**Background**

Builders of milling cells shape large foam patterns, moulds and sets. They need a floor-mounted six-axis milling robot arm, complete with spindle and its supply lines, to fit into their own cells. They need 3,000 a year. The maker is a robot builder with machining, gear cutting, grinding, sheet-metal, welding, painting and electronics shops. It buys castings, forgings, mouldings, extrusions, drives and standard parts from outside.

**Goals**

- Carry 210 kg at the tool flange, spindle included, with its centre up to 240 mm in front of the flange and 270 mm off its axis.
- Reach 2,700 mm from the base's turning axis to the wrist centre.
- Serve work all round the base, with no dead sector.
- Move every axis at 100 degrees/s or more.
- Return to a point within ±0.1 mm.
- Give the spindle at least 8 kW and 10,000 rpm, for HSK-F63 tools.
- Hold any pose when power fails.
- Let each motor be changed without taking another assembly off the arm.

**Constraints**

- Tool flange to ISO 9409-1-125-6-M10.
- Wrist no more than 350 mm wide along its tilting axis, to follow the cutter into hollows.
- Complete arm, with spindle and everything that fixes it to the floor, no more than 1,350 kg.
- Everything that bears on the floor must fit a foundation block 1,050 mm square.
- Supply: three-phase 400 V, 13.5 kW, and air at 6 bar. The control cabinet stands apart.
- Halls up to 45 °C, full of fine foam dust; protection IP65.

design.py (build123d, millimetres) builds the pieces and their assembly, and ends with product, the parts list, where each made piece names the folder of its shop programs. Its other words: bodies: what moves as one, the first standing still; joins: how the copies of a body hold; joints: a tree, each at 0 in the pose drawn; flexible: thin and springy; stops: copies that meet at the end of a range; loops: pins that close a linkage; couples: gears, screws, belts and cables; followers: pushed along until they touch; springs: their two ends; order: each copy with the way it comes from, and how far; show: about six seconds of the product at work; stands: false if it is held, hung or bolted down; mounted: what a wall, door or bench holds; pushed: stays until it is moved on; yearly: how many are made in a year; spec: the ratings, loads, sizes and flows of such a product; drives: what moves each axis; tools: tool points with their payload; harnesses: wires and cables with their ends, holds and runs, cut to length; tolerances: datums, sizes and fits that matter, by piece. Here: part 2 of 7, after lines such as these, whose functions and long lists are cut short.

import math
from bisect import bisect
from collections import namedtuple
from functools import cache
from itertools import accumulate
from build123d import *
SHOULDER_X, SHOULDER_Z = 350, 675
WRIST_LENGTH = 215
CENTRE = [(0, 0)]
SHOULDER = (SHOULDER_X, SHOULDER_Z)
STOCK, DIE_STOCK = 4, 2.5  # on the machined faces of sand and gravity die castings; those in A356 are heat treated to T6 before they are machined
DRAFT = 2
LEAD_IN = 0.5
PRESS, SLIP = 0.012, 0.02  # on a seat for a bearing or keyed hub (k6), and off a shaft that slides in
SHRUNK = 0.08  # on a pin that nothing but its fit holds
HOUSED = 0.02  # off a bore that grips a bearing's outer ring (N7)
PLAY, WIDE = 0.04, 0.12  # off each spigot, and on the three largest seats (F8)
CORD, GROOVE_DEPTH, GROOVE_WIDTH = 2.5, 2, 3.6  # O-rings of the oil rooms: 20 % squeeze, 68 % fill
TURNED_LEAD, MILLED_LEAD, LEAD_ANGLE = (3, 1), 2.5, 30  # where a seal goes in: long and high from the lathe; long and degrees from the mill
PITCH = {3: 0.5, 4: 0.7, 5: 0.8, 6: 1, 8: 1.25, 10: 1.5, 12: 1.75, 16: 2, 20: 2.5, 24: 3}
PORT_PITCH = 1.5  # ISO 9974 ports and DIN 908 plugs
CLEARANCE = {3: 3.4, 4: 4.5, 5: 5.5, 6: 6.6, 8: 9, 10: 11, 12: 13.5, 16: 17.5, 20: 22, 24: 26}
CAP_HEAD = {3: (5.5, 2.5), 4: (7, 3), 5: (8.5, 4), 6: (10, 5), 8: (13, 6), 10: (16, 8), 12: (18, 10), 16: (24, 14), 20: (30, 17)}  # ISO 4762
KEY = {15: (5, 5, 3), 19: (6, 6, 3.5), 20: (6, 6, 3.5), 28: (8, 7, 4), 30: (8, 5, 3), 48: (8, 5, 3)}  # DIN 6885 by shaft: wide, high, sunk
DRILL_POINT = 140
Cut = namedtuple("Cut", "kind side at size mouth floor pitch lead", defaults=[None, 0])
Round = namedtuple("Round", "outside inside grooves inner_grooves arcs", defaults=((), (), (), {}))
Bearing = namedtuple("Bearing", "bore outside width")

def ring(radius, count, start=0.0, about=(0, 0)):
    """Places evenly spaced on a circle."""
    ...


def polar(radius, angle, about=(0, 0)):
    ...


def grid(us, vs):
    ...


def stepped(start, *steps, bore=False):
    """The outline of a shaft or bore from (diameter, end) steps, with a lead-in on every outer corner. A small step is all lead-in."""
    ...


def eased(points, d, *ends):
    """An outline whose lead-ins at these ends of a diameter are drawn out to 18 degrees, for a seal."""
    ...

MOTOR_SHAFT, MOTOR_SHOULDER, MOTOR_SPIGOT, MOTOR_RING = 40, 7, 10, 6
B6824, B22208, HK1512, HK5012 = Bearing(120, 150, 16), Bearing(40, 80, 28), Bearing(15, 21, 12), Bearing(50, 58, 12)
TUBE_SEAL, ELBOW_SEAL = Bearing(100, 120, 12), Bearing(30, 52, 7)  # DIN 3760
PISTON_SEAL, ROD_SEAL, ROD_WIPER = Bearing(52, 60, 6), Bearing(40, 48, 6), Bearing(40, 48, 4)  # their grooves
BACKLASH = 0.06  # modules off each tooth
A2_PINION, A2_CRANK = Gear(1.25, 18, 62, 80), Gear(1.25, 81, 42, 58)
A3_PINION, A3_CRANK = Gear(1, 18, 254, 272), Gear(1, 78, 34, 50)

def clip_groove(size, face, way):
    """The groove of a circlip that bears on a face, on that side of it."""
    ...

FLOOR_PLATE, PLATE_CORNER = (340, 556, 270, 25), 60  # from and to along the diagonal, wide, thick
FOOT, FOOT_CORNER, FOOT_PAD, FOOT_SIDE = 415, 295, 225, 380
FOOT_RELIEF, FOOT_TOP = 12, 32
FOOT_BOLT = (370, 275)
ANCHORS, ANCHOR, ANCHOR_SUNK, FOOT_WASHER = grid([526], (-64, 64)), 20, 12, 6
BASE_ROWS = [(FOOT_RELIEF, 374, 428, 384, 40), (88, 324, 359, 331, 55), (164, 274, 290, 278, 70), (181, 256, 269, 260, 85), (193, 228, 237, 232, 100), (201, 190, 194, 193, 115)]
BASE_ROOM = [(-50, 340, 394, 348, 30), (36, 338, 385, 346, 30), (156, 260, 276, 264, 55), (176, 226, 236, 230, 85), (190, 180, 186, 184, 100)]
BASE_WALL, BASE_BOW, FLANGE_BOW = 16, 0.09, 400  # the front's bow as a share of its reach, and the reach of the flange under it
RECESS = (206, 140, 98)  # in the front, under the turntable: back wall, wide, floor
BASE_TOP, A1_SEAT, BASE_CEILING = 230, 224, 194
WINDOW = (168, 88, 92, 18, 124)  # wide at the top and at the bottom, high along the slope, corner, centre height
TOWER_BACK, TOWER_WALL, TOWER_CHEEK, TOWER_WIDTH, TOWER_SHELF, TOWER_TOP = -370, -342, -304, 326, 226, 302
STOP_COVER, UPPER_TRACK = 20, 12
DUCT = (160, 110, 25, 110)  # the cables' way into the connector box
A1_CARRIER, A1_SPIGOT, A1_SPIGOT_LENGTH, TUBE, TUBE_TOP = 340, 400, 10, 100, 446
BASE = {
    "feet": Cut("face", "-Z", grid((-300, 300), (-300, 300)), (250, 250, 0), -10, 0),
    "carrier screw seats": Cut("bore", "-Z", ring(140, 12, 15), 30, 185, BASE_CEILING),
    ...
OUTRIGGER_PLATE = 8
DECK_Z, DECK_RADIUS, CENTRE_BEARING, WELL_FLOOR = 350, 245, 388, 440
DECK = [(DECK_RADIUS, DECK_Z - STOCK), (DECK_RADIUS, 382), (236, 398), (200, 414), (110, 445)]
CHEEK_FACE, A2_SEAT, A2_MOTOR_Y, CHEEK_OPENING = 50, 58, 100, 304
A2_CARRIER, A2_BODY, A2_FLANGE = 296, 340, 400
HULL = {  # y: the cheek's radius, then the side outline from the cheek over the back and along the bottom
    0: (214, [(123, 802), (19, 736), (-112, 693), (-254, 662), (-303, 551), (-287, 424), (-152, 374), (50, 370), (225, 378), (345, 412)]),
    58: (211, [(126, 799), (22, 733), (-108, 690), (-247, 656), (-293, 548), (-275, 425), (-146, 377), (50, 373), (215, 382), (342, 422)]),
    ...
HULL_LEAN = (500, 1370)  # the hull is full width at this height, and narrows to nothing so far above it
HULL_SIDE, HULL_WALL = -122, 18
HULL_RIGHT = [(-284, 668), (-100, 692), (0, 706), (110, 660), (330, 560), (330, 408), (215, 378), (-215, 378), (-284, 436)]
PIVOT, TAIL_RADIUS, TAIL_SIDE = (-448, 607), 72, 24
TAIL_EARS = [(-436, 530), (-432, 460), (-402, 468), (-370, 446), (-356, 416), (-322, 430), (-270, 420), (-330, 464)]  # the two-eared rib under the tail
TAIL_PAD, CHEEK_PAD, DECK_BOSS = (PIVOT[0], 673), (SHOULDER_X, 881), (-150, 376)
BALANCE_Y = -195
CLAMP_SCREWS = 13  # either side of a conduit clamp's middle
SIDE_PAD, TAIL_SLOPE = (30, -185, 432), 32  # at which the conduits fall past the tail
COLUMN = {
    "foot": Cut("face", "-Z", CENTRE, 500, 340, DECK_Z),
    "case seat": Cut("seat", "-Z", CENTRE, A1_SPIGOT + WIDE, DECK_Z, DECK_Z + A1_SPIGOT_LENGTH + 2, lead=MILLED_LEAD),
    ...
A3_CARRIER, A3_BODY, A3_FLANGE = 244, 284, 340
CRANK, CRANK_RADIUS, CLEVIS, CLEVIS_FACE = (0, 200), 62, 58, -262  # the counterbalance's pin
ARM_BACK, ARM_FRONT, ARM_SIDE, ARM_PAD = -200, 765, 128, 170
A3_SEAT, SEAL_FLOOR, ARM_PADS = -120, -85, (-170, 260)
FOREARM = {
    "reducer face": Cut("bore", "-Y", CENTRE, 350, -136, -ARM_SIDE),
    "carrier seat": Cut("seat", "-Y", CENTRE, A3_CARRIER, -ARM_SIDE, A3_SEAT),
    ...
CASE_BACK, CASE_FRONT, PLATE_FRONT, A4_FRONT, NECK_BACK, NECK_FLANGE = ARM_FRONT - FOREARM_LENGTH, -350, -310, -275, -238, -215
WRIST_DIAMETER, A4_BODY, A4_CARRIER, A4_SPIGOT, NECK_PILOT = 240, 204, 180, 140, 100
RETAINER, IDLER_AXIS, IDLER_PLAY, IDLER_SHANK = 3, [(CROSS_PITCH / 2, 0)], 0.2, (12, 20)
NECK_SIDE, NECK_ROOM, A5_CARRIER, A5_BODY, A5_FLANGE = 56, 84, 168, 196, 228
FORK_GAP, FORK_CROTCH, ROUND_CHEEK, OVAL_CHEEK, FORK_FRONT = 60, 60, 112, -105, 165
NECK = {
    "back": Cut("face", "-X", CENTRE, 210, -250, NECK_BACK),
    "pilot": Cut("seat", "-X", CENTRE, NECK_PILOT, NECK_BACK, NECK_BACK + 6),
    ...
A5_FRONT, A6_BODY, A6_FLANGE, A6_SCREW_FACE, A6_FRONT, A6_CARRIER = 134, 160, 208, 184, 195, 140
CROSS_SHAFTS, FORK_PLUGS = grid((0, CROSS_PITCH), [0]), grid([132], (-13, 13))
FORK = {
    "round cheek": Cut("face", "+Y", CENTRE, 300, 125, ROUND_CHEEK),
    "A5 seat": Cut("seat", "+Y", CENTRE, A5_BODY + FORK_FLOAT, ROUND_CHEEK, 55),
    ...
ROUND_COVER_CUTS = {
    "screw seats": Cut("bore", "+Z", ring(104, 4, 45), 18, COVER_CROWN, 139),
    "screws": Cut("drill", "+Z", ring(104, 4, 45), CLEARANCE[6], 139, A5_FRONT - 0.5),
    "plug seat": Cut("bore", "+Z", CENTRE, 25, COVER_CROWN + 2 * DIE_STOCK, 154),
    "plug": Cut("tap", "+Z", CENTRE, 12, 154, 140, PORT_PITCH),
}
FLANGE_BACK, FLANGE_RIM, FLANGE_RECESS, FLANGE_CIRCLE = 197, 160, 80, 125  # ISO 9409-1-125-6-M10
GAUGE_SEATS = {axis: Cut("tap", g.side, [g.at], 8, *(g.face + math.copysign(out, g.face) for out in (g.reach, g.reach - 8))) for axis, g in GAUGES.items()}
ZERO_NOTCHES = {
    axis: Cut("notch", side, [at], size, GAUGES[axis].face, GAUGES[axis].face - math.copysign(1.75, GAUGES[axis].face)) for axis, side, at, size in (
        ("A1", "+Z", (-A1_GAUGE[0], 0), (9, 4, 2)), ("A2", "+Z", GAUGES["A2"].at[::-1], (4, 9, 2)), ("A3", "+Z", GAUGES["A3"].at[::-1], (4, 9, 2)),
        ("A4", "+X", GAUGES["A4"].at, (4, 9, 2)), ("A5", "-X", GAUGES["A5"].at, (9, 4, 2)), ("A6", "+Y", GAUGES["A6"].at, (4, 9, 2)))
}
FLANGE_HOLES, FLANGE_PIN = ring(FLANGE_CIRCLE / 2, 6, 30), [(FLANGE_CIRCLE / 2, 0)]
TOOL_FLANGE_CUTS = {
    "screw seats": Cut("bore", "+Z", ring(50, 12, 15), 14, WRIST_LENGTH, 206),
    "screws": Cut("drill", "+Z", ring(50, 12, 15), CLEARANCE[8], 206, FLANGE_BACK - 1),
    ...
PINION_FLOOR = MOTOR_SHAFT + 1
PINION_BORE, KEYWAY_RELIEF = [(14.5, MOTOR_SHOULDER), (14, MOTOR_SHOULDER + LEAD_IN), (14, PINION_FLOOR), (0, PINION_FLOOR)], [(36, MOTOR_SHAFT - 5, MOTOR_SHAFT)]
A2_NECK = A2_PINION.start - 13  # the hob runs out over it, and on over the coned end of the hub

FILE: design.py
A2_PINION_BLANK = Round(
    [(21.5, MOTOR_SHOULDER), (22, MOTOR_SHOULDER + LEAD_IN), (22, PINION_FLOOR), (16, 45), (12.5, A2_NECK), (12.5, A2_PINION.end - LEAD_IN), (12, A2_PINION.end)],
    PINION_BORE, [(19, A2_NECK, A2_PINION.start)], KEYWAY_RELIEF)
A3_NECK = A3_PINION.start - 28  # hob and grinding wheel run out over it, short of the seal's land
A3_PINION_BLANK = Round(eased(stepped(MOTOR_SHOULDER, (44, 52), (ELBOW_SEAL.bore, A3_NECK), (20, A3_PINION.end)), ELBOW_SEAL.bore, A3_NECK), PINION_BORE, [(15, A3_NECK, A3_PINION.start)], KEYWAY_RELIEF)

# ---------------------------------------------------------------- counterbalance: z from the rear pivot along the rod, x upward
# The accumulators hold nitrogen at 145 bar, and oil is filled to 160 bar with the link arm upright, both at 20 C.
# With the arm down it stands at 207 bar and 32.5 kN, and carries 6,300 of the 10,900 N m on A2. Its working pressure, hot and moving fast, is 290 bar.
# Its pins part from 597 to 853. A2 takes 601 to 825; the forward buffer touches at 830, and crushed flat it would leave 852.
BORE, ROD, BARREL_START, BARREL_END, PORT_Z, PORT_FLAT = 60, 40, 60, 392, 346, 41
GLAND_START, GLAND_THREAD, GLAND_END = BARREL_END - 36, BARREL_END - 20, BARREL_END + 33
ACCUMULATOR_X, POST, POST_TOP = 103, 40, 135
PORT_FACE, SIDE_PORT = POST / 2 - 1, (80, PORT_Z)  # spot-faced for the seals of ISO 9974 stud ends
BARREL = Round(  # the hone runs out in a relief next to the welded eye
    stepped(BARREL_START, (76, 280), (92, BARREL_END)), eased(stepped(BARREL_START, (BORE + 1, BARREL_START + 6), (BORE, GLAND_THREAD - 4), (64, BARREL_END), bore=True), BORE, GLAND_THREAD - 4),
    inner_grooves=[(65, GLAND_THREAD - 4, GLAND_THREAD)])
BARREL_CUTS = {
    "upper flat": Cut("pocket", "+X", [(0, PORT_Z)], (70, POST + 8, 11), 47, PORT_FLAT),
    "upper port": Cut("drill", "+X", [(0, PORT_Z)], 8, PORT_FLAT, 27),
    "lower flat": Cut("pocket", "-X", [(0, PORT_Z)], (70, POST + 8, 11), -47, -PORT_FLAT),
    "lower port": Cut("drill", "-X", [(0, PORT_Z)], 8, -PORT_FLAT, -27),
    "vent": Cut("drill", "-X", [(0, BARREL_START + 7)], 3, -38, -28),
}
PORT_POST = {
    "oil way": Cut("drill", "-X", [(0, PORT_Z)], 8, PORT_FLAT, ACCUMULATOR_X + 4),
    "accumulator face": Cut("bore", "-Z", [(ACCUMULATOR_X, 0)], 34, PORT_Z - POST / 2, PORT_Z - PORT_FACE),
    "accumulator port": Cut("tap", "-Z", [(ACCUMULATOR_X, 0)], 20, PORT_Z - PORT_FACE, PORT_Z - 2, PORT_PITCH),
    **{f"face {side}": Cut("bore", side, [SIDE_PORT], 24, way * POST / 2, way * PORT_FACE) for side, way in (("+Y", 1), ("-Y", -1))},
    **{f"port {side}": Cut("tap", side, [SIDE_PORT], 12, way * PORT_FACE, way * 5.5, PORT_PITCH) for side, way in (("+Y", 1), ("-Y", -1))},
}
BACKUP_RING = Bearing(55.2, BORE, 1.4)  # behind the bore seal
GLAND = Round(
    stepped(GLAND_START, (BORE - PLAY, GLAND_THREAD), (64, BARREL_END), (84, BARREL_END + 10), (58, GLAND_END)), stepped(GLAND_START, (ROD + 0.1, GLAND_END), bore=True),
    [(BACKUP_RING.bore, GLAND_START + 2.5, GLAND_START + 8), (61, BARREL_END - 4, BARREL_END)], [(seal.outside, z, z + seal.width) for seal, z in ((ROD_SEAL, GLAND_END - 21), (ROD_WIPER, GLAND_END - 8))])
GLAND_CUTS = {"spanner holes": Cut("drill", "+Z", ring(35, 2), 6, BARREL_END + 10, BARREL_END + 5)}
ROD_START, PISTON_FACE, ROD_END = -537, -507, -82  # from the rod's pin
# The piston's z runs back from its nose, in which an O-ring seals on the rod. A guide strip keeps its iron off the bore
PISTON_NOSE, GUIDE_STRIP = 10, Bearing(57, BORE - PLAY, 9.5)
PISTON_LENGTH = PISTON_NOSE + PISTON_FACE - ROD_START
PISTON = Round(
    stepped(0, (54, PISTON_NOSE), (BORE - 0.4, PISTON_LENGTH)), [(ROD / 2 + 1, 0), ((ROD + PLAY) / 2, 1.5), ((ROD + PLAY) / 2, PISTON_NOSE), (0, PISTON_NOSE)],
    [(PISTON_SEAL.bore, 15, 15 + PISTON_SEAL.width), (GUIDE_STRIP.bore, 25, 25.2 + GUIDE_STRIP.width)], [(ROD + 2 * GROOVE_DEPTH, 3.5, 3.5 + GROOVE_WIDTH)])
PISTON_CUTS = {"thread": Cut("tap", "-Z", CENTRE, 24, PISTON_NOSE, PISTON_LENGTH + 6), "spanner holes": Cut("drill", "+Z", ring(20, 2), 6, PISTON_LENGTH, PISTON_LENGTH - 6)}
PISTON_ROD = Round(eased(stepped(ROD_START + 1, (24, PISTON_FACE), (ROD, ROD_END), (24, ROD_END + 25)), ROD, PISTON_FACE, ROD_END), grooves=[(20, PISTON_FACE - 5, PISTON_FACE), (20, ROD_END, ROD_END + 5)])
PISTON_ROD_CUTS = {"spanner hole": Cut("drill", "-X", [(0, ROD_END - 16)], 8, -ROD / 2, -8)}
EYE_WIDTH, EYE_CLIP = 44, (B22208.outside, B22208.width / 2, 1)
EYE_GROOVE = clip_groove(*EYE_CLIP)
SPACER_END = CLEVIS / 2 - 0.9  # faced to suit the cast clevis
EYE_SPACER = Round(stepped(B22208.width / 2, (50, SPACER_END)), stepped(B22208.width / 2, (B22208.bore + 0.2, SPACER_END), bore=True))
EYE = {
    "outer face": Cut("face", "+Y", CENTRE, 104, EYE_WIDTH / 2 + 8, EYE_WIDTH / 2),
    "bearing seat": Cut("seat", "+Y", CENTRE, B22208.outside - HOUSED, EYE_WIDTH / 2, -B22208.width / 2),
    "shoulder": Cut("bore", "+Y", CENTRE, 72, -B22208.width / 2, -EYE_WIDTH / 2 - 5),
    "circlip groove": Cut("groove", "+Y", CENTRE, EYE_GROOVE[0], EYE_GROOVE[2], EYE_GROOVE[1]),
}
CYLINDER_EYE = {**EYE, "weld face": Cut("face", "+Z", CENTRE, 100, BARREL_START + 8, BARREL_START)}
ROD_EYE = {**EYE, "rod face": Cut("face", "-Z", CENTRE, 70, ROD_END - 8, ROD_END), "thread": Cut("tap", "-Z", CENTRE, 24, ROD_END, ROD_END + 30)}
PIN_END = B22208.width / 2 - 0.5
PIVOT_PIN = Round(stepped(-105, (50 + SHRUNK, -35), (62, -27), (50, -B22208.width / 2), (40, PIN_END)))  # z outward from the cylinder's plane
PIVOT_PIN_CUTS = {"thread": Cut("tap", "+Z", CENTRE, 12, PIN_END, -12)}
PIVOT_CAP = Round(stepped(B22208.width / 2, (50, 24), (78, 29)), stepped(B22208.width / 2, (CLEARANCE[12], 29), bore=True))
CRANK_HEAD = BALANCE_Y - CLEVIS_FACE
CRANK_PIN = Round(stepped(-48, (40 + PRESS, CRANK_HEAD), (78, CRANK_HEAD + 6)))
CRANK_PIN_CUTS = {
    "screws": Cut("drill", "+Z", ring(31, 3, 90), CLEARANCE[6], CRANK_HEAD + 6, CRANK_HEAD - 1),
    "puller thread": Cut("tap", "+Z", CENTRE, 12, CRANK_HEAD + 6, CRANK_HEAD - 18),  # draws the pin from its blind seat
}

# ---------------------------------------------------------------- spindle and its mount: z along A6, x upward
ADAPTER_STEP, ADAPTER_FRONT, SPINDLE_BACK = 236, 256, 276
ADAPTER = Round(stepped(WRIST_LENGTH - 6, (FLANGE_RECESS - PLAY, WRIST_LENGTH), (FLANGE_RIM, ADAPTER_STEP), (200, ADAPTER_FRONT)), stepped(WRIST_LENGTH - 6, (50, ADAPTER_FRONT), bore=True))
PLATE_SCREWS = [polar(87, a + b) for a, b in grid((90, 270), (-22, 0, 22))]
PLATE_DOWELS, SPINDLE_DOWELS = ring(87, 2, 180), grid((-120, 60), [0])  # a round and a relieved pin at each joint
ADAPTER_CUTS = {
    "screw seats": Cut("bore", "+Z", FLANGE_HOLES, 18, ADAPTER_FRONT, 240),
    "screws": Cut("drill", "+Z", FLANGE_HOLES, CLEARANCE[10], 240, WRIST_LENGTH - 1),
    "plate screws": Cut("tap", "+Z", PLATE_SCREWS, 10, ADAPTER_FRONT, ADAPTER_STEP - 3),
    "plate dowels": Cut("ream", "+Z", PLATE_DOWELS, 8, ADAPTER_FRONT, ADAPTER_FRONT - 12),
    "pin": Cut("ream", "-Z", FLANGE_PIN, 10, WRIST_LENGTH, WRIST_LENGTH + 11),
}
SPINDLE_SCREWS = grid((-120, -30, 60), (-38, 38))
SPINDLE_PLATE = {
    "screw seats": Cut("bore", "-Z", SPINDLE_SCREWS, 15, ADAPTER_FRONT, ADAPTER_FRONT + 9),
    "spindle screws": Cut("drill", "-Z", SPINDLE_SCREWS, CLEARANCE[8], ADAPTER_FRONT + 9, SPINDLE_BACK + 0.5),
    "adapter screw seats": Cut("bore", "+Z", PLATE_SCREWS, 18, SPINDLE_BACK, SPINDLE_BACK - 11),
    "adapter screws": Cut("drill", "-Z", PLATE_SCREWS, CLEARANCE[10], ADAPTER_FRONT, SPINDLE_BACK - 10),
    "adapter dowels": Cut("ream", "-Z", PLATE_DOWELS, 8, ADAPTER_FRONT, ADAPTER_FRONT + 13),
    "spindle dowels": Cut("ream", "+Z", SPINDLE_DOWELS, 8, SPINDLE_BACK, SPINDLE_BACK - 12),
}
SPINDLE_SQUARE, COWL_TOP, SPINDLE_TOP, SPINDLE_BODY, SPINDLE_NOSE = 124, 130, 95, -140, -250
SPINDLE_AXIS = SPINDLE_BACK + SPINDLE_SQUARE / 2
HOLDER_LENGTH, CUTTER, CUTTER_REACH = 76, 20, 300
SHANK, SHANK_GRIP, SHANK_LENGTH, FLUTE_LENGTH = 30, 50, 60, 100  # in its holder the cutter's first bending speed is 19,800 rpm, 1.6 times the spindle's top speed
HOLDER_RING = (216, 20, 188, 156)  # from, thick, outside, reach of the lug
HOSE_ROD_Z = HOLDER_RING[0] + HOLDER_RING[1] / 2
TANG, TANG_START, TANG_SCREWS, HOLDER_LUG = 15, 106, (118, 144), 30  # the rod's flat end is screwed to the side of the lug
HOSE_ROD = Round(stepped(TANG_START, (25, 290)))
HOSE_ROD_CUTS = {
    **{f"flat {side}": Cut("pocket", side, [(0, HOLDER_RING[3] - 34)], (50, 72, 9), way * 13, way * TANG / 2) for side, way in (("+X", 1), ("-X", -1))},
    "screws": Cut("drill", "-X", grid([0], TANG_SCREWS), CLEARANCE[8], -TANG / 2, TANG / 2 + 1),
}
HOLDER_EAR, HOLDER_SLIT = 18, 7
HOLDER_RING_CUTS = {
    "bore": Cut("seat", "+Z", CENTRE, FLANGE_RIM + PLAY, sum(HOLDER_RING[:2]), HOLDER_RING[0] - 0.5),
    "rod face": Cut("pocket", "+Z", [(TANG_START + 28, TANG / 2 - 11)], (72, 22, 7), sum(HOLDER_RING[:2]), HOLDER_RING[0] - 0.5),
    "rod screws": Cut("tap", "-Y", grid(TANG_SCREWS, [HOSE_ROD_Z]), 8, TANG / 2, HOLDER_LUG + 3),
    "clamp screw": Cut("drill", "+X", [(-108, HOSE_ROD_Z)], CLEARANCE[8], HOLDER_EAR, 2),
    "clamp thread": Cut("tap", "+X", [(-108, HOSE_ROD_Z)], 8, -HOLDER_SLIT / 2, -HOLDER_EAR - 3),
}
SPINDLE_MOUNT = Cut("tap", "-Z", SPINDLE_SCREWS, 8, SPINDLE_BACK, SPINDLE_BACK + 18)
TERMINAL_TOP, TERMINAL_BOX = 20, (120, 100, 40)
SPINDLE_SOCKETS = grid((-30, 6, 34), [SPINDLE_BACK + SPINDLE_SQUARE + 22])  # power, signals, air

# ---------------------------------------------------------------- mounting faces of the reducers
THROW_DIAMETER, JOURNAL = 40, 26
A4_MAIN, A5_MAIN, A6_MAIN = Bearing(150, 190, 18), Bearing(156, 184, 18), Bearing(120, 150, 16)
A4_MAIN_AT, A5_MAIN_AT, A6_MAIN_AT = -280, 70, 168
A1_CARRIER_SCREWS = Cut("tap", "-Z", BASE["carrier screws"].at, 16, A1_SEAT, A1_SEAT + 29)
A2_CARRIER_SCREWS = Cut("tap", "+Y", [(x - SHOULDER_X, z - SHOULDER_Z) for x, z in COLUMN["carrier screws"].at], 16, A2_SEAT, A2_SEAT - 32)
A4_CARRIER_SCREWS = Cut("tap", "+Z", NECK["flange screws"].at, 10, NECK_BACK, NECK_BACK - 18)
A4_CARRIER_PIN = NECK["pin"]._replace(side="+Z", at=[(z, -y) for y, z in NECK["pin"].at], floor=NECK_BACK - 12)
A5_CARRIER_PINS = NECK["carrier dowels"]._replace(side="-Y", floor=NECK_SIDE + 12)
A5_COVER_SCREWS = Cut("tap", "+Y", ROUND_COVER_CUTS["screws"].at, 6, A5_FRONT, A5_FRONT - 14)
A6_CARRIER_SCREWS = Cut("tap", "+Z", TOOL_FLANGE_CUTS["screws"].at, 8, FLANGE_BACK, FLANGE_BACK - 19)
OIL_WAY = 5  # from each plug into the oil room: that of A1 opens between main bearing and seal, the others between two pins
OIL_PORTS = {
    axis: [Cut("tap", side, [at], 12, rim, rim - math.copysign(13, rim), PORT_PITCH) for side, at, rim in ports] for axis, *ports in (
        ("A1", ("-X", (0, 247), -215)), ("A2", ("-X", (-4, 0), -A2_FLANGE / 2), ("+Z", (4, -4), A2_FLANGE / 2)), ("A3", ("+Z", (0, -161), A3_FLANGE / 2), ("-Z", (0, -161), -A3_FLANGE / 2)))
}
# O-rings that shut the oil rooms where a reducer meets another piece: bore, and the level of the face or of the groove's middle. That of A5 lies outside its screws, whose threadlocker seals them.
A1_CASE_RING, TUBE_RING, A6_CASE_RING = (A1_SPIGOT - 2 * GROOVE_DEPTH, DECK_Z + 6), (TUBE - 1, A1_SEAT + 6), (A6_BODY - 2 * GROOVE_DEPTH, FORK_FRONT - 8)
A2_FACE_RING, A3_FACE_RING, A4_FACE_RING, A5_FACE_RING, COVER_RING = (234, A2_SEAT), (182, A3_SEAT), (106, NECK_BACK), (154, NECK_SIDE), (182, A5_FRONT)
A2_CASE_FRONT, A3_CASE_FRONT, A3_BACK = 22, -148, -232
LUG_RADIUS, SHOULDER_LUGS = 240, ((-94.5, -1), (55, 1))  # angle from the link arm, and the way the buffer looks

# ---------------------------------------------------------------- connector box, brackets, hose outfit
SHEET, HOOD_SHEET, BRACKET = 3, 3, 6
STOP_CORNER = BASE["stop track"].size[2]
FLOOR_PLATE_CUTS = {
    "bolts": Cut("tap", "+Z", grid([sum(FOOT_BOLT) / math.sqrt(2)], [side * (FOOT_BOLT[0] - FOOT_BOLT[1]) / math.sqrt(2) for side in (1, -1)]), 24, FLOOR_PLATE[3], -6),
    "anchor seats": Cut("bore", "+Z", ANCHORS, CAP_HEAD[ANCHOR][0] + 3, FLOOR_PLATE[3], FLOOR_PLATE[3] - ANCHOR_SUNK),
    "anchors": Cut("drill", "+Z", ANCHORS, CLEARANCE[ANCHOR], FLOOR_PLATE[3] - ANCHOR_SUNK, -1),
}


def passing(screws, thickness):
    """Clearance holes in a sheet that lies on these tapped holes."""
    return Cut("bore", screws.side, screws.at, CLEARANCE[screws.size], screws.mouth + thickness * int(screws.side[0] + "1"), screws.mouth)


CABLE_PAN_CUTS = {"screws": passing(BASE["pan screws"], SHEET)}
STOP_COVER_CUTS = {
    "stop track": BASE["stop track"]._replace(side="-Z", mouth=TOWER_TOP, floor=TOWER_TOP + UPPER_TRACK),
    "zero notch": ZERO_NOTCHES["A1"],
    "screws": Cut("drill", "+Z", BASE["cover screws"].at, CLEARANCE[12], TOWER_TOP + STOP_COVER, TOWER_TOP - 1),
    "dowels": BASE["cover dowels"]._replace(mouth=TOWER_TOP + STOP_COVER, floor=TOWER_TOP - 1),
}
BOX_SIDE, BOX_WIDTH, BOX_LIP = [(-596, 36), (TOWER_BACK, 36), (TOWER_BACK, 306), (-536, 306)], TOWER_WIDTH - 2 * SHEET, 36
PANEL_SIZE, PANEL_SHEET = (264, BOX_WIDTH + 2 * SHEET), 4
PANEL_FOAM, PANEL_GAP = 3, 2  # the panel is screwed down on standoffs, which leave its gasket this gap
PANEL_FACE = PANEL_GAP + PANEL_SHEET
CLINCH_HOLE, STANDOFF_HOLE = 6.4, 7.1  # for M5
PANEL = Plane((-566, 0, 171), x_dir=(60, 0, 270), z_dir=(-270, 0, 60))
SOCKETS, SOCKET_SCREWS = grid([0], (-100, 0, 100)), grid((-65, 65), (-16, 16))
SOCKET_SIZE, HOOD_HEIGHT, HOOD_MOUTH = (120, 43, 29), 76, (-92, 0, 74)  # size 24B; the cable leaves the hood's gland down the panel
CABINET_CABLES, CABLES_END = {"Tool cable": (20, 18), "Data cable": (10, 0.4), "Motor cable": (24, 17)}, -900  # across, and amps of the largest core
SOCKET_PINS = (16, 10, 38)
LATCHES, LATCH_STUD, LATCH_SHEET, LATCH_GAP, LATCH_BITE = grid((-38, 38), [18]), 8, 1.5, 2, 0.5  # the hood's levers spring over the socket's studs
BOX_LIP_HOLES = Cut("drill", "+Z", grid((-114, 114), (-100, 0, 100)), STANDOFF_HOLE, 0, -SHEET - 1)
BOX_LIP_SCREWS = Cut("tap", "+Z", BOX_LIP_HOLES.at, 5, PANEL_GAP, -SHEET)
ENTRY_DEPTH, ENTRY_HOLE, BUNDLE = 18, (0, DUCT[3]), 42
ENTRY_SCREWS = Cut("tap", "-X", grid((-50, 50), (DUCT[3] - 30, DUCT[3] + 30)), 5, TOWER_BACK, TOWER_BACK + 13)
PANEL_CUTS = {
    "screws": passing(BOX_LIP_SCREWS, PANEL_SHEET),
    "sockets": Cut("pocket", "+Z", SOCKETS, (108, 35, 2), PANEL_FACE, PANEL_GAP),
    "socket screws": Cut("tap", "+Z", [(u + x, v + y) for x, y in SOCKETS for u, v in SOCKET_SCREWS], 4, PANEL_FACE, 0),
    "earth screw": Cut("tap", "-Z", [(-84, -40)], 5, PANEL_GAP, PANEL_FACE + 2),
}
BOARD, BOARD_HOLES, BOARD_Z, STANDOFF = (170, 100, 1.6), grid((-79, 0, 79), (-44, 44)), 217, 12
BOX_CUTS = {
    "screws": passing(BASE["box screws"], SHEET),
    "earth screw": passing(BASE["earth screw"], SHEET),
    "cable way": Cut("pocket", "+X", [(0, DUCT[3])], (126, 46, 8), TOWER_BACK, TOWER_BACK - SHEET),
    "entry screws": passing(ENTRY_SCREWS, SHEET),
    "standoffs": Cut("drill", "-X", [(u, BOARD_Z + v) for u, v in BOARD_HOLES], 4.2, TOWER_BACK - SHEET, TOWER_BACK + 1),
}
CONDUIT_BORE, HOSE_BORE = 36, 48
CONDUIT, HOSE, CLAMP_PITCH, CLAMP_RISE, CLAMP_GRIP = 47, 62, 72, 42, 62
BUNDLE_CLAMP = (30, 71, 58)  # DIN 3015-1, size 5; the mast holds it on the axis of A1
MAST_X, MAST_CLAMP, OUTRIGGER_Y = BUNDLE_CLAMP[2] / 2, 620, -360
MAST_CLAMP_SCREWS = Cut("tap", "-X", ring(26, 2, 0, (0, MAST_CLAMP)), 6, MAST_X + BRACKET, None)  # into nuts, as are the next and the arm's
OUTRIGGER_CLAMP_SCREWS = Cut("tap", "+Z", ring(CLAMP_SCREWS, 2, 0, (SIDE_PAD[0], OUTRIGGER_Y)), 8, SIDE_PAD[2], None)
MAST = {"foot": passing(COLUMN["mast screws"], BRACKET), "clamp screws": passing(MAST_CLAMP_SCREWS, BRACKET)}
TAIL_SHELF = (100, -102)  # out from the tail's pad and under it, the middle of the clamp that holds both conduits side by side
TAIL_CLAMP_SCREWS = Cut("tap", "+Z", ring(CLAMP_SCREWS, 2, 0, (0, TAIL_SHELF[0])), 8, TAIL_SHELF[1] - BRACKET, None)
TAIL_BRACKET = {"foot": Cut("bore", "+Y", ring(CLAMP_SCREWS, 2), CLEARANCE[8], BRACKET, 0), "clamp screws": passing(TAIL_CLAMP_SCREWS, BRACKET)}
OUTRIGGER = {"foot": passing(COLUMN["outrigger screws"], OUTRIGGER_PLATE), "clamp screws": passing(OUTRIGGER_CLAMP_SCREWS, OUTRIGGER_PLATE)}
RETAINER_CUTS = {
    "shafts": Cut("bore", "+Y", CROSS_SHAFTS, 44, OVAL_CHEEK, OVAL_CHEEK - RETAINER),
    "idler pin": Cut("bore", "+Y", IDLER_AXIS, HK1512.bore + 1, OVAL_CHEEK, OVAL_CHEEK - RETAINER),
    "screws": passing(FORK["retainer screws"], RETAINER),
}
TRAY_BACK, TRAY_FRONT, TRAY_WIDTH, TRAY_TOP, HOSE_BOX_Y = -540, 470, 390, 292, 77  # behind the loop is room for the hose that the wrist pushes back
HOOD_LEFT, HOOD_RIGHT = (HOSE_BOX_Y + side * (TRAY_WIDTH / 2 + 2.5 * HOOD_SHEET) for side in (1, -1))
HOOD_TOP, HOOD_SKIRT, HOOD_RADIUS, TRAY_SHOULDER = TRAY_TOP + HOOD_SHEET, 135, 12, 32  # the hose glides in the hood's round edges
HOSE_LEVEL, HOSE_LOOP_RADIUS = (HOSE_BOX_Y, 234), 125
HOSE_PORTS, ARM_CLAMP, REAR_CLAMP = ring(HOSE_LOOP_RADIUS, 2, 180, HOSE_LEVEL), (388, -94), (-132, 196)
HOSE_OFFSET, HOSE_HEIGHT, HOSE_TILT, HOSE_BEND, CLAMP_FOOT = 94, 225, 20, -255, 33
HOSE_BALL = Pos(0, HOSE_OFFSET) * Rot(0, -HOSE_TILT, 0)
CLAMP_PLATE, CLAMP_FOOT_SCREWS = (64, 96, 8), Cut("tap", "-Y", grid((-18, 18), (-40, 40)), 6, CLAMP_FOOT, CLAMP_FOOT + 15)
# The hose's loop lies round a saddle on two rods, and pays out twice the saddle's stroke. A spring on the lower rod draws the hose back with 40 N, and with 105 N when all is out
HOSE_STROKE, SADDLE_HEIGHT, SADDLE_WALL, SADDLE_RIB, SADDLE_ROOT, SADDLE_BOSS = 400, 106, 3.2, 2, 0.8, 17.5
SADDLE_RADIUS, SADDLE_RIM, SADDLE_GROOVE = HOSE_LOOP_RADIUS - HOSE / 2 - 2, 105, 36
SADDLE_BACK, SADDLE_FRONT = -104, -6  # from the loop's centre
COLLAR, ROD_OFFSET = Bearing(12, 22, 12), 44  # DIN 705
SLIDE_RODS, SADDLE_BORES = ring(ROD_OFFSET, 2, 90, HOSE_LEVEL), Cut("drill", "+X", ring(ROD_OFFSET, 2, 90), COLLAR.bore + 0.5, SADDLE_FRONT, SADDLE_BACK - 1)
SPRING_SEATS = (HOSE_BEND + SADDLE_FRONT, TRAY_FRONT - SHEET)
HOSE_SPRING = {"wire": 2.5, "outer": 25, "active_coils": 105, "free_length": 960, "fitted_length": SPRING_SEATS[1] - SPRING_SEATS[0]}
SLIDE_ROD_CUTS = {"rear": Cut("tap", "-X", CENTRE, 6, TRAY_BACK + SHEET, TRAY_BACK + SHEET + 15), "front": Cut("tap", "+X", CENTRE, 6, TRAY_FRONT - SHEET, TRAY_FRONT - SHEET - 15)}
SLIDE_ROD_SCREWS = {end: cut._replace(at=SLIDE_RODS) for end, cut in SLIDE_ROD_CUTS.items()}
COLLAR_SCREW = Cut("tap", "-X", [(0, COLLAR.width / 2)], 6, -COLLAR.outside / 2, -4)
GUIDE_FLANGE, GUIDE_WALL, GUIDE_BLEND, GUIDE_LENGTH, GUIDE_SCREWS = 120, 3.5, 1.5, 56, grid((-46, 46), (-26, 26))
GUIDE_ROOT = (HOSE / 2 + 14.4, GUIDE_WALL + GUIDE_BLEND)
HOSE_GUIDE = Round(
    [(GUIDE_FLANGE / 2, 0), (GUIDE_FLANGE / 2 - 0.1, GUIDE_WALL), (GUIDE_ROOT[0] + GUIDE_BLEND, GUIDE_WALL), GUIDE_ROOT, (HOSE / 2 + 13.8, GUIDE_LENGTH)],
    [(HOSE / 2 + 11, 0), (HOSE / 2 + 10.6, 5), (HOSE / 2 + 11.2, GUIDE_LENGTH - 8), (HOSE / 2 + 12.2, GUIDE_LENGTH)], arcs={GUIDE_ROOT: -GUIDE_BLEND})
HOSE_GUIDE_CUTS = {"screws": Cut("drill", "-Z", GUIDE_SCREWS, CLEARANCE[5], 0, GUIDE_WALL + 1)}
ARM_CLAMP_SCREWS = Cut("tap", "-Z", ring(CLAMP_SCREWS, 2, 90, ARM_CLAMP) + ring(CLAMP_SCREWS, 2, 0, REAR_CLAMP), 8, ARM_PAD + SHEET, None)
GUIDE_NUTS = Cut("tap", "+X", [(y + u, z + v) for y, z in HOSE_PORTS for u, v in GUIDE_SCREWS], 5, TRAY_FRONT - SHEET, None)
HOOD_NUTS = Cut("tap", "+Z", grid((TRAY_BACK + 24, TRAY_FRONT - 24), (HOSE_BOX_Y - 140, HOSE_BOX_Y, HOSE_BOX_Y + 140)), 5, TRAY_TOP - SHEET, None)
TRAY = {
    "foot": passing(FOREARM["pad screws"], SHEET),
    "ports": Cut("bore", "+X", HOSE_PORTS, HOSE + 22, TRAY_FRONT, TRAY_FRONT - SHEET),
    "clamp screws": passing(ARM_CLAMP_SCREWS, SHEET),
    "guide nuts": Cut("drill", "+X", GUIDE_NUTS.at, CLINCH_HOLE, TRAY_FRONT, GUIDE_NUTS.mouth - 1),
    "hood nuts": Cut("drill", "+Z", HOOD_NUTS.at, CLINCH_HOLE, TRAY_TOP, HOOD_NUTS.mouth - 1),
    **{f"{end} rod screws": passing(cut, SHEET) for end, cut in SLIDE_ROD_SCREWS.items()},
}
HOOD = {"screws": passing(HOOD_NUTS._replace(mouth=TRAY_TOP), HOOD_SHEET)}
# The rubber guard ring is stretched by 1 % over the A4 reducer, and its skirt covers the wrist screws. It is hollow from behind, and ribbed
GUARD_BACK, GUARD_WAIST, GUARD_FRONT, GUARD_RIB, GUARD_BORE = A4_FRONT + 0.5, -240, -198, (5, -257), A4_BODY - 2
GUARD = Round(
    [(124.5, GUARD_BACK), (127, GUARD_WAIST), (104, GUARD_FRONT)], [(120.6, GUARD_BACK), (120.4, -262), (GUARD_BORE / 2 + 0.2, -262), (GUARD_BORE / 2 - 0.3, -211), (95.2, -204), (95, GUARD_FRONT)],
    arcs={(127, GUARD_WAIST): 320, (104, GUARD_FRONT): 53})
GUARD_ROOM = [(107, -262), (120.4, -262), (120, -236), (117, -222), (110, -210), (107.6, -210)]
GUARD_TURNS = [Rot(0, 0, 22.5 + a) for a in range(0, 360, 45)]
GUARD_WINDOW = Cut("bore", "+X", GAUGE_SEATS["A4"].at, 20, 130, 98)

# ---------------------------------------------------------------- the resolver board's sockets
DATA_PINS = ["+24V", "GND", "TX_P", "TX_N", "RX_P", "RX_N", "SCREEN"]  # pair by pair, then the drain wire


def resolver_pins(axis):
    bridge = "ARM" if axis <= 3 else "WRIST"
    return [*(f"{pair}_{leg}" for pair in (bridge, f"SIN{axis}", f"COS{axis}") for leg in "PN"), f"KTY{axis}", "GND", "SCREEN"]


# ================================================================ sketches and features that many pieces share
SIDES = {"+X": (1, 0, 0), "-X": (-1, 0, 0), "+Y": (0, 1, 0), "-Y": (0, -1, 0), "+Z": (0, 0, 1), "-Z": (0, 0, -1)}


def spot(side, at, level):
    """The point at a level on the side's axis, with at as its other two coordinates."""
    point = list(at)
    point.insert("XYZ".index(side[1]), level)
    return Vector(point)


def facing(side, at=(0, 0), level=0):
    """A plane that looks toward a side."""
    return Plane(spot(side, at, level), x_dir=(0, 1, 0) if side[1] == "X" else (1, 0, 0), z_dir=SIDES[side])


def side_view(y):
    """The plane at y on which sketches are drawn in x and z. It looks toward -y."""
    return Plane.XZ.offset(-y)


def outline(points, plane=Plane.XY, radius=0):
    """A polygon, with rounded corners if a radius is given."""
    points = list(points)
    if sum(a[0] * b[1] - a[1] * b[0] for a, b in zip(points, points[1:] + points[:1])) < 0:
        points.reverse()
    with BuildSketch(plane) as sketch:
        Polygon(*points, align=None)
        if radius:
            fillet(sketch.vertices(), radius)
    return sketch.sketch


def oblong(plane, length, width, radius=0, at=CENTRE):
    with BuildSketch(plane) as sketch, Locations(*at):
        if radius == min(length, width) / 2:
            SlotOverall(max(length, width), 2 * radius, rotation=90 * (width > length))
        elif radius:
            RectangleRounded(length, width, radius)
        else:
            Rectangle(length, width)
    return sketch.sketch


def discs(plane, diameter, at=CENTRE, bore=0):
    with BuildSketch(plane) as sketch, Locations(*at):
        Circle(diameter / 2)
        if bore:
            Circle(bore / 2, mode=Mode.SUBTRACT)
    return sketch.sketch


def turn(outside, inside=(), axis="Z", at=(0, 0), mode=Mode.ADD):
    """Revolves (radius, level) points about an axis. Without an inside the body is solid."""
    inside = list(inside) or [(0, outside[0][1])]
    if inside[-1][0] == 0:
        inside.append((0, outside[-1][1]))
    frame = facing("+" + axis, at)
    half = Plane(frame.origin, x_dir=frame.x_dir, z_dir=-frame.y_dir)
    revolve(outline(dict.fromkeys([*outside, *inside[::-1]]), half), Axis(frame.origin, frame.z_dir), mode=mode)


def drum(diameter, start, end, axis="Z", at=(0, 0), mode=Mode.ADD):
    turn([(diameter / 2, start), (diameter / 2, end)], axis=axis, at=at, mode=mode)

def lathe(shape):
    """A turned body with its rounded shoulders and grooves."""
    inside = list(shape.inside) or [(0, shape.outside[0][1])]
    corners = list(dict.fromkeys([*shape.outside, *[(0, shape.outside[-1][1])] * (inside[-1][0] == 0), *inside[::-1]]))
    with BuildSketch(Plane.XZ) as half:
        with BuildLine():
            for a, b in zip(corners, corners[1:] + corners[:1]):
                RadiusArc(a, b, -shape.arcs[b]) if b in shape.arcs else Line(a, b)
        make_face()
    revolve(half.sketch, Axis.Z)
    for root, start, end in shape.grooves:
        extrude(discs(Plane.XY.offset(start), 2 * root, bore=root), end - start, mode=Mode.SUBTRACT)
    for root, start, end in shape.inner_grooves:
        drum(root, start, end, mode=Mode.SUBTRACT)


def pitch_of(cut):
    return cut.pitch or PITCH[cut.size]


def pilot_hole(cut):
    """The drill that goes first, and how far its full diameter runs past the feature's floor."""
    if cut.kind == "tap":
        return round(cut.size - pitch_of(cut), 1), 2 * pitch_of(cut)
    return (cut.size - 0.2, 1) if cut.kind == "ream" else (cut.size, 0)


@cache
def cutter(kind, size, depth, pitch, lead):
    """What one machined feature takes away, from its mouth at z = 0 downward."""
    with BuildPart(mode=Mode.PRIVATE) as tool:
        if kind == "notch":
            loft([oblong(Plane.XY.offset(-down), size[0] - 2 * down, size[1] - 2 * down, size[2] - down) for down in (0, depth)], ruled=True)
        elif isinstance(size, tuple):
            extrude(oblong(Plane.XY, *size), -depth)
        elif kind in ("drill", "tap", "ream"):
            drill, past = pilot_hole(Cut(kind, "+Z", CENTRE, size, 0, -depth, pitch))
            point = drill / 2 / math.tan(math.radians(DRILL_POINT / 2))
            mouth = [(lead / 2, 0), (size / 2, (size - lead) / 2)] if lead else [(size / 2, 0)]
            turn([*mouth, (size / 2, -depth), (drill / 2, -depth), (drill / 2, -depth - past), (0, -depth - past - point)])
        elif kind == "seat":
            long, high = (lead, lead * math.tan(math.radians(LEAD_ANGLE))) if lead else (LEAD_IN, LEAD_IN)
            turn([(size / 2 + high, 0), (size / 2, -long), (size / 2, -depth)])
        else:
            drum(size, -depth, 0)
    return tool.part.solid()


def machine(*cuts):
    """Takes faces, seats and holes off the piece that is being built."""
    tools = [facing(cut.side, at, cut.mouth).location * cutter(cut.kind, cut.size, abs(cut.mouth - cut.floor), cut.pitch, cut.lead) for cut in cuts for at in cut.at]
    if tools:
        add(tools, mode=Mode.SUBTRACT)


def keyway(shaft, start, end):
    wide, high, sunk = KEY[shaft]
    reach = shaft / 2 + high - sunk + 0.3
    extrude(oblong(Plane.XY.offset(start), reach, wide, at=[(reach / 2, 0)]), end - start, mode=Mode.SUBTRACT)


def half_tooth(module, teeth, radius):
    """Half the angle, in degrees, of a 20 degree involute tooth at a radius."""
    pressure, pitch = math.radians(20), module * teeth / 2
    there = math.acos(min(pitch * math.cos(pressure) / radius, 1))
    return math.degrees((math.pi / 2 - BACKLASH) / teeth + math.tan(pressure) - pressure - math.tan(there) + there)


def toothed(gear):
    """The outline of a spur gear at its start, with a tooth on +x."""
    module, teeth = gear.module, gear.teeth
    root, tip = module * (teeth / 2 - 1.25), module * (teeth / 2 + 1)
    foot = max(root, module * teeth / 2 * math.cos(math.radians(20)))
    radii, edges = (foot, 0.6 * foot + 0.4 * tip, tip), []
    for k in range(teeth):
        middle, base = 360 * k / teeth, half_tooth(module, teeth, foot)
        flanks = [[polar(r, middle + way * half_tooth(module, teeth, r)) for r in radii] for way in (-1, 1)]
        edges += [Edge.make_three_point_arc(*flank) for flank in flanks]
        edges += [Edge.make_line(flanks[0][2], flanks[1][2]), Edge.make_line(polar(root, middle + base), polar(root, middle + 360 / teeth - base))]
        if foot > root:
            edges += [Edge.make_line(polar(root, middle + way * base), polar(foot, middle + way * base)) for way in (-1, 1)]
    return Pos(0, 0, gear.start) * Face(Wire(edges))


def hob(gear):
    """Puts teeth in the place of a blank's rim."""
    extrude(discs(Plane.XY.offset(gear.start), gear.module * (gear.teeth + 4)), gear.end - gear.start, mode=Mode.SUBTRACT)
    extrude(toothed(gear), gear.end - gear.start, dir=(0, 0, 1))


def folded(fold):
    """The section of a bent sheet."""
    corners, thickness, inner = [Vector(p) for p in fold.path], fold.thickness, []
    normals = [Vector(0, 0, 1).cross(b - a).normalized() for a, b in zip(corners, corners[1:])]
    for corner, before, after in zip(corners, normals[:1] + normals, normals + normals[-1:]):
        inner.append(corner + (before + after) * (thickness / (1 + before.dot(after))))
    with BuildSketch(fold.plane) as sketch:
        Polygon(*corners, *inner[::-1], align=None)
        for *pair, before, after in zip(corners[1:], inner[1:], normals, normals[1:]):
            for corner, radius in zip(pair[::1 if before.cross(after).Z > 0 else -1], (fold.radius + 1, fold.radius)):
                fillet(sketch.vertices().sort_by_distance(corner)[0], radius * thickness)
    return sketch.sketch


def contour(y, points, lean=(0, math.inf)):
    """A smooth closed side outline at y."""
    points = [Vector(x, y * (1 - (z - lean[0]) / lean[1]), z) for x, z in points]
    curve = Edge.make_spline(points, periodic=True, parameters=list(range(len(points) + 1)))
    marks = [curve.param_at_point(p) for p in points[3:-1:3]]
    return Face(Wire([curve.trim(a, b) for a, b in zip([0, *marks], [*marks, 1])]))


def both_halves(half):
    return [*half, *((x, -z) for x, z in half[-2:0:-1])]


# ---------------------------------------------------------------- sculpted links: lofts through rows (x, y0, y1, z0, z1, fullness, parting)
def section(x, y0, y1, z0, z1, n, mid, slope):
    """The outline across x. n: 2 is an ellipse, 6 nearly square. Both halves lean in from the parting by slope."""
    y, half, edges = (y0 + y1) / 2, (y1 - y0) / 2, []
    for high, power in zip((z1 - mid, z0 - mid), n):
        lean = min(slope * abs(high), 0.6 * half)
        turns = [k * math.pi / 400 for k in range(401)]
        rise = [abs(math.sin(t)) ** (2 / power) if 0 < k < 400 else 0 for k, t in enumerate(turns)]
        fine = [(y + (half - lean * r) * math.copysign(abs(math.cos(t)) ** (2 / power), math.cos(t)), mid + high * r) for t, r in zip(turns, rise)]
        run = [0, *accumulate(math.dist(a, b) for a, b in zip(fine, fine[1:]))]
        spots = [(bisect(run, s := run[-1] * k / 12) - 1, s) for k in range(1, 12)]
        between = [[a + (b - a) * (s - run[i]) / (run[i + 1] - run[i]) for a, b in zip(fine[i], fine[i + 1])] for i, s in spots]
        ways = [Vector(0, -lean, way * high).normalized() * (run[-1] / 12) for way in (1, -1)]
        edges.append(Edge.make_spline([Vector(x, *p) for p in (fine[0], *between, fine[-1])], ways, parameters=list(range(13)), scale=False))
    return Wire(edges)


def barrel_end(row, depth):
    """Rows that close an end as a barrel about y."""
    x, y0, y1, z0, z1, n, mid = row
    return [(x + depth * (1 - math.sqrt(1 - f * f)), y0, y1, z0 * f, z1 * f, n, mid) for f in (0.12, 0.2, 0.3, 0.4, 0.5, 0.6, 0.7, 0.8, 0.87, 0.93, 0.97, 0.99, 1)]


def evenly(rows, steps, count):
    """Rows at even steps, on curves that pass through the given ones and never overshoot them."""
    rates = [[(v - u) / h for u, v in zip(a, b)] for a, b, h in zip(rows, rows[1:], steps)]
    slopes = [rates[0], *([2 * p * q / (p + q) if p * q > 0 else 0 for p, q in zip(a, b)] for a, b in zip(rates, rates[1:])), rates[-1]]
    for i in range(count):
        s, k = i * sum(steps) / (count - 1), 0
        while k < len(steps) - 1 and s > steps[k]:
            s, k = s - steps[k], k + 1
        t, h = s / steps[k], steps[k]
        yield [(1 + 2 * t) * (1 - t) ** 2 * a + t * (1 - t) ** 2 * h * p + t * t * (3 - 2 * t) * b + t * t * (t - 1) * h * q for a, b, p, q in zip(rows[k], rows[k + 1], slopes[k], slopes[k + 1])]


def even(rows):
    flat = [(*r[:5], *(r[5] if isinstance(r[5], tuple) else (r[5], r[5])), r[6]) for r in rows]
    steps = [math.hypot(b[0] - a[0], max(abs(v - u) for u, v in zip(a[1:5], b[1:5]))) for a, b in zip(flat, flat[1:])]
    return [(*r[:5], (r[5], r[6]), r[7]) for r in evenly(flat, steps, 28)]


def sculpted(rows, wall=0, start=0, end=0, at=Plane.XY):
    """A smooth solid along x, or with a wall the room inside it. start, end: radii of barrels that close it."""
    rows = [(x, y0 + wall, y1 - wall, z0 + wall, z1 - wall, n, mid) for x, y0, y1, z0, z1, n, mid in rows]
    if start:
        rows = barrel_end((rows[0][0] + wall, *rows[0][1:]), start - wall) + rows[1:]
    if end:
        rows = rows[:-1] + barrel_end((rows[-1][0] - wall, *rows[-1][1:]), wall - end)[::-1]
    return Solid.make_loft([at * section(*row, math.tan(math.radians(1.5))) for row in even(rows)])


# ================================================================ castings: the skin, less the cored room, then machined
def casting(skin, room, cuts=None):
    with BuildPart() as piece:
        add(skin)
        add(room, mode=Mode.SUBTRACT)
        machine(*(cuts or {}).values())
    return piece.part


def base_section(z, side, diagonal, front, blend):
    """Flat sides and back, four corner faces, and a bowed front."""
    span, flank = diagonal * math.sqrt(2), (1 - BASE_BOW) * front
    left = [(flank, span - flank), (span - side, side), (side - span, side), (-side, span - side)]
    right = [(x, -y) for x, y in left[::-1]]
    with BuildSketch(Plane.XY.offset(z)) as sketch:
        with BuildLine():
            Polyline(*left, *right)
            ThreePointArc(right[-1], (front, 0), left[0])
        make_face()
        fillet(sketch.vertices(), blend)
    return sketch.sketch


def recess(wall=0):
    back, wide, floor = RECESS
    return oblong(Plane.XY.offset(floor - wall), 200, wide + 2 * wall, 16 + wall, [(back - wall + 100, 0)])


@cache
def base_skin():
    parting = Plane.XY.offset(FOOT_RELIEF)
    corner = [(FOOT_SIDE, FOOT_PAD - 30), (FOOT, FOOT_PAD), (FOOT, FOOT_CORNER), (FOOT_CORNER, FOOT), (FOOT_PAD, FOOT), (FOOT_PAD - 30, FOOT_SIDE)]
    corners = [[tuple(Vector(p).rotate(Axis.Z, a))[:2] for p in corner] for a in (0, 90, 180, 270)]
    with BuildPart() as skin:
        loft([base_section(*row) for row in evenly(BASE_ROWS, (4, 4, 2, 2, 2), 15)])
        turn([(202, 180), (200, BASE_TOP + STOCK)])
        extrude(recess(), 160, taper=-DRAFT, mode=Mode.SUBTRACT)
        extrude(outline(sum(corners, []), parting, 30), FOOT_TOP - FOOT_RELIEF, taper=DRAFT)
        extrude(base_section(FOOT_RELIEF, 360, 410, FLANGE_BOW, 40), FOOT_TOP - FOOT_RELIEF, taper=DRAFT)
        for foot in corners:
            extrude(outline(foot, parting, 18), FOOT_RELIEF + STOCK, dir=(0, 0, -1), taper=DRAFT)
        back = TOWER_BACK - 9
        loft([oblong(parting, 260, TOWER_WIDTH + 10, 12, [(back + 130, 0)]), oblong(Plane.XY.offset(TOWER_SHELF), 252, TOWER_WIDTH, 12, [(back + 130, 0)])])
        outer, inner = TOWER_WIDTH / 2, TOWER_WIDTH / 2 - BASE_WALL
        cheek = [(back + 4, outer), (TOWER_CHEEK, outer), (TOWER_CHEEK, inner), (TOWER_WALL + 2, inner)]
        with BuildSketch(Plane.XY.offset(TOWER_SHELF)) as wall:
            add(outline([*cheek, *((x, -y) for x, y in cheek[::-1])]))
            fillet(wall.vertices().sort_by(Axis.X)[:2], 12)
            fillet([v for v in wall.vertices() if v.X > TOWER_WALL], 6)
        extrude(amount=TOWER_TOP + STOCK - TOWER_SHELF, taper=1.2)
    return skin.part


@cache
def base_room():
    top, bottom, high, corner, middle = WINDOW
    (z0, _, r0, *_), (z1, _, r1, *_) = BASE_ROWS[1:3]
    face = Plane((r0 + (r1 - r0) * (middle - z0) / (z1 - z0), 0, middle), x_dir=(0, 1, 0), z_dir=(z1 - z0, 0, r0 - r1))
    window = outline([(-top / 2, high / 2), (top / 2, high / 2), (bottom / 2, -high / 2), (-bottom / 2, -high / 2)], face, corner)
    with BuildPart() as room:
        for angle in (45, 135, 225, 315):
            extrude(Rot(0, 0, angle) * window, 2 * BASE_WALL, both=True)
        extrude(oblong(Plane.XY, -TOWER_BACK, TOWER_WIDTH + 24, at=[(TOWER_BACK / 2, 0)]), TOWER_SHELF, mode=Mode.SUBTRACT)
        loft([base_section(*row) for row in BASE_ROOM], ruled=True)
        extrude(recess(BASE_WALL), 160, mode=Mode.SUBTRACT)
        turn([(TUBE / 2 - STOCK, 180), (TUBE / 2 - 2 * STOCK, 280)])
        extrude(oblong(Plane.YZ.offset(-200), *DUCT[:3], [(0, DUCT[3])]), -220)
        extrude(oblong(Plane.YZ.offset(-160), TOWER_WIDTH - 40, 166, 20, [(0, 105)]), TOWER_BACK + 182)
    return room.part


def make_base():
    return casting(base_skin(), base_room(), BASE)


def hull_contour(y, radius, points, wall=0):
    """One side outline of the column, drawn in by a wall."""
    loop = [Vector(p) for p in (*(polar(radius, a, SHOULDER) for a in range(-55, 126, 30)), *points)]
    inward = [Vector(0, 0, 1).cross(b - a).normalized() for a, b in zip(loop[-1:] + loop, loop[1:] + loop[:1])]
    return contour(y, [tuple(p + n * wall)[:2] for p, n in zip(loop, inward)], HULL_LEAN)


def tail_outline():
    with BuildSketch(side_view(0)) as sketch:
        with BuildLine():
            top, bottom = polar(TAIL_RADIUS, 87, PIVOT), polar(TAIL_RADIUS, 238, PIVOT)
            ThreePointArc(top, polar(TAIL_RADIUS, 170, PIVOT), bottom)
            Polyline(bottom, (-236, 392), (-236, 666), top)
        make_face()
    return sketch.sketch


@cache
def column_skin():
    with BuildPart() as skin:
        rows = [(y, radius, *sum(points, ())) for y, (radius, points) in HULL.items()]
        loft([hull_contour(y, radius, list(zip(rest[::2], rest[1::2]))) for y, radius, *rest in evenly(rows, [1] * (len(rows) - 1), 11)])
        nose = [(min(x, 205), z) for x, z in HULL_RIGHT]
        loft([outline(HULL_RIGHT, side_view(0), 20), outline([(x * 0.97, 560 + (z - 560) * 0.96) for x, z in [*nose[:5], (205, 420), (170, 378), *nose[7:]]], side_view(HULL_SIDE), 20)])
        extrude(tail_outline(), -HULL_SIDE - 4, taper=DRAFT)
        extrude(tail_outline(), TAIL_SIDE, dir=(0, 1, 0), taper=DRAFT)
        turn([(48, COLUMN["pivot face"].floor - STOCK), (56, -110)], axis="Y", at=PIVOT)
        turn([(44, 10), (42, COLUMN["clamp pad"].floor + STOCK)], axis="Y", at=PIVOT)
        turn(DECK)
        extrude(oblong(side_view(-100), 84, 50, 8, [(SIDE_PAD[0], SIDE_PAD[2] - 18)]), 112, taper=DRAFT)
        for side, reach in (("-Y", 60), ("+Y", 18)):
            extrude(outline(TAIL_EARS, side_view(0), 8), reach, dir=SIDES[side], taper=DRAFT)
            extrude(oblong(side_view(0), 54, 24, 5, [TAIL_PAD]), reach, dir=SIDES[side], taper=DRAFT)
        extrude(oblong(side_view(0), 70, 24, 6, [CHEEK_PAD]), 110, dir=(0, 1, 0), taper=DRAFT)
        extrude(oblong(side_view(140), 44, 32, 6, [DECK_BOSS]), 76, dir=(0, 1, 0), taper=DRAFT)
    return skin.part
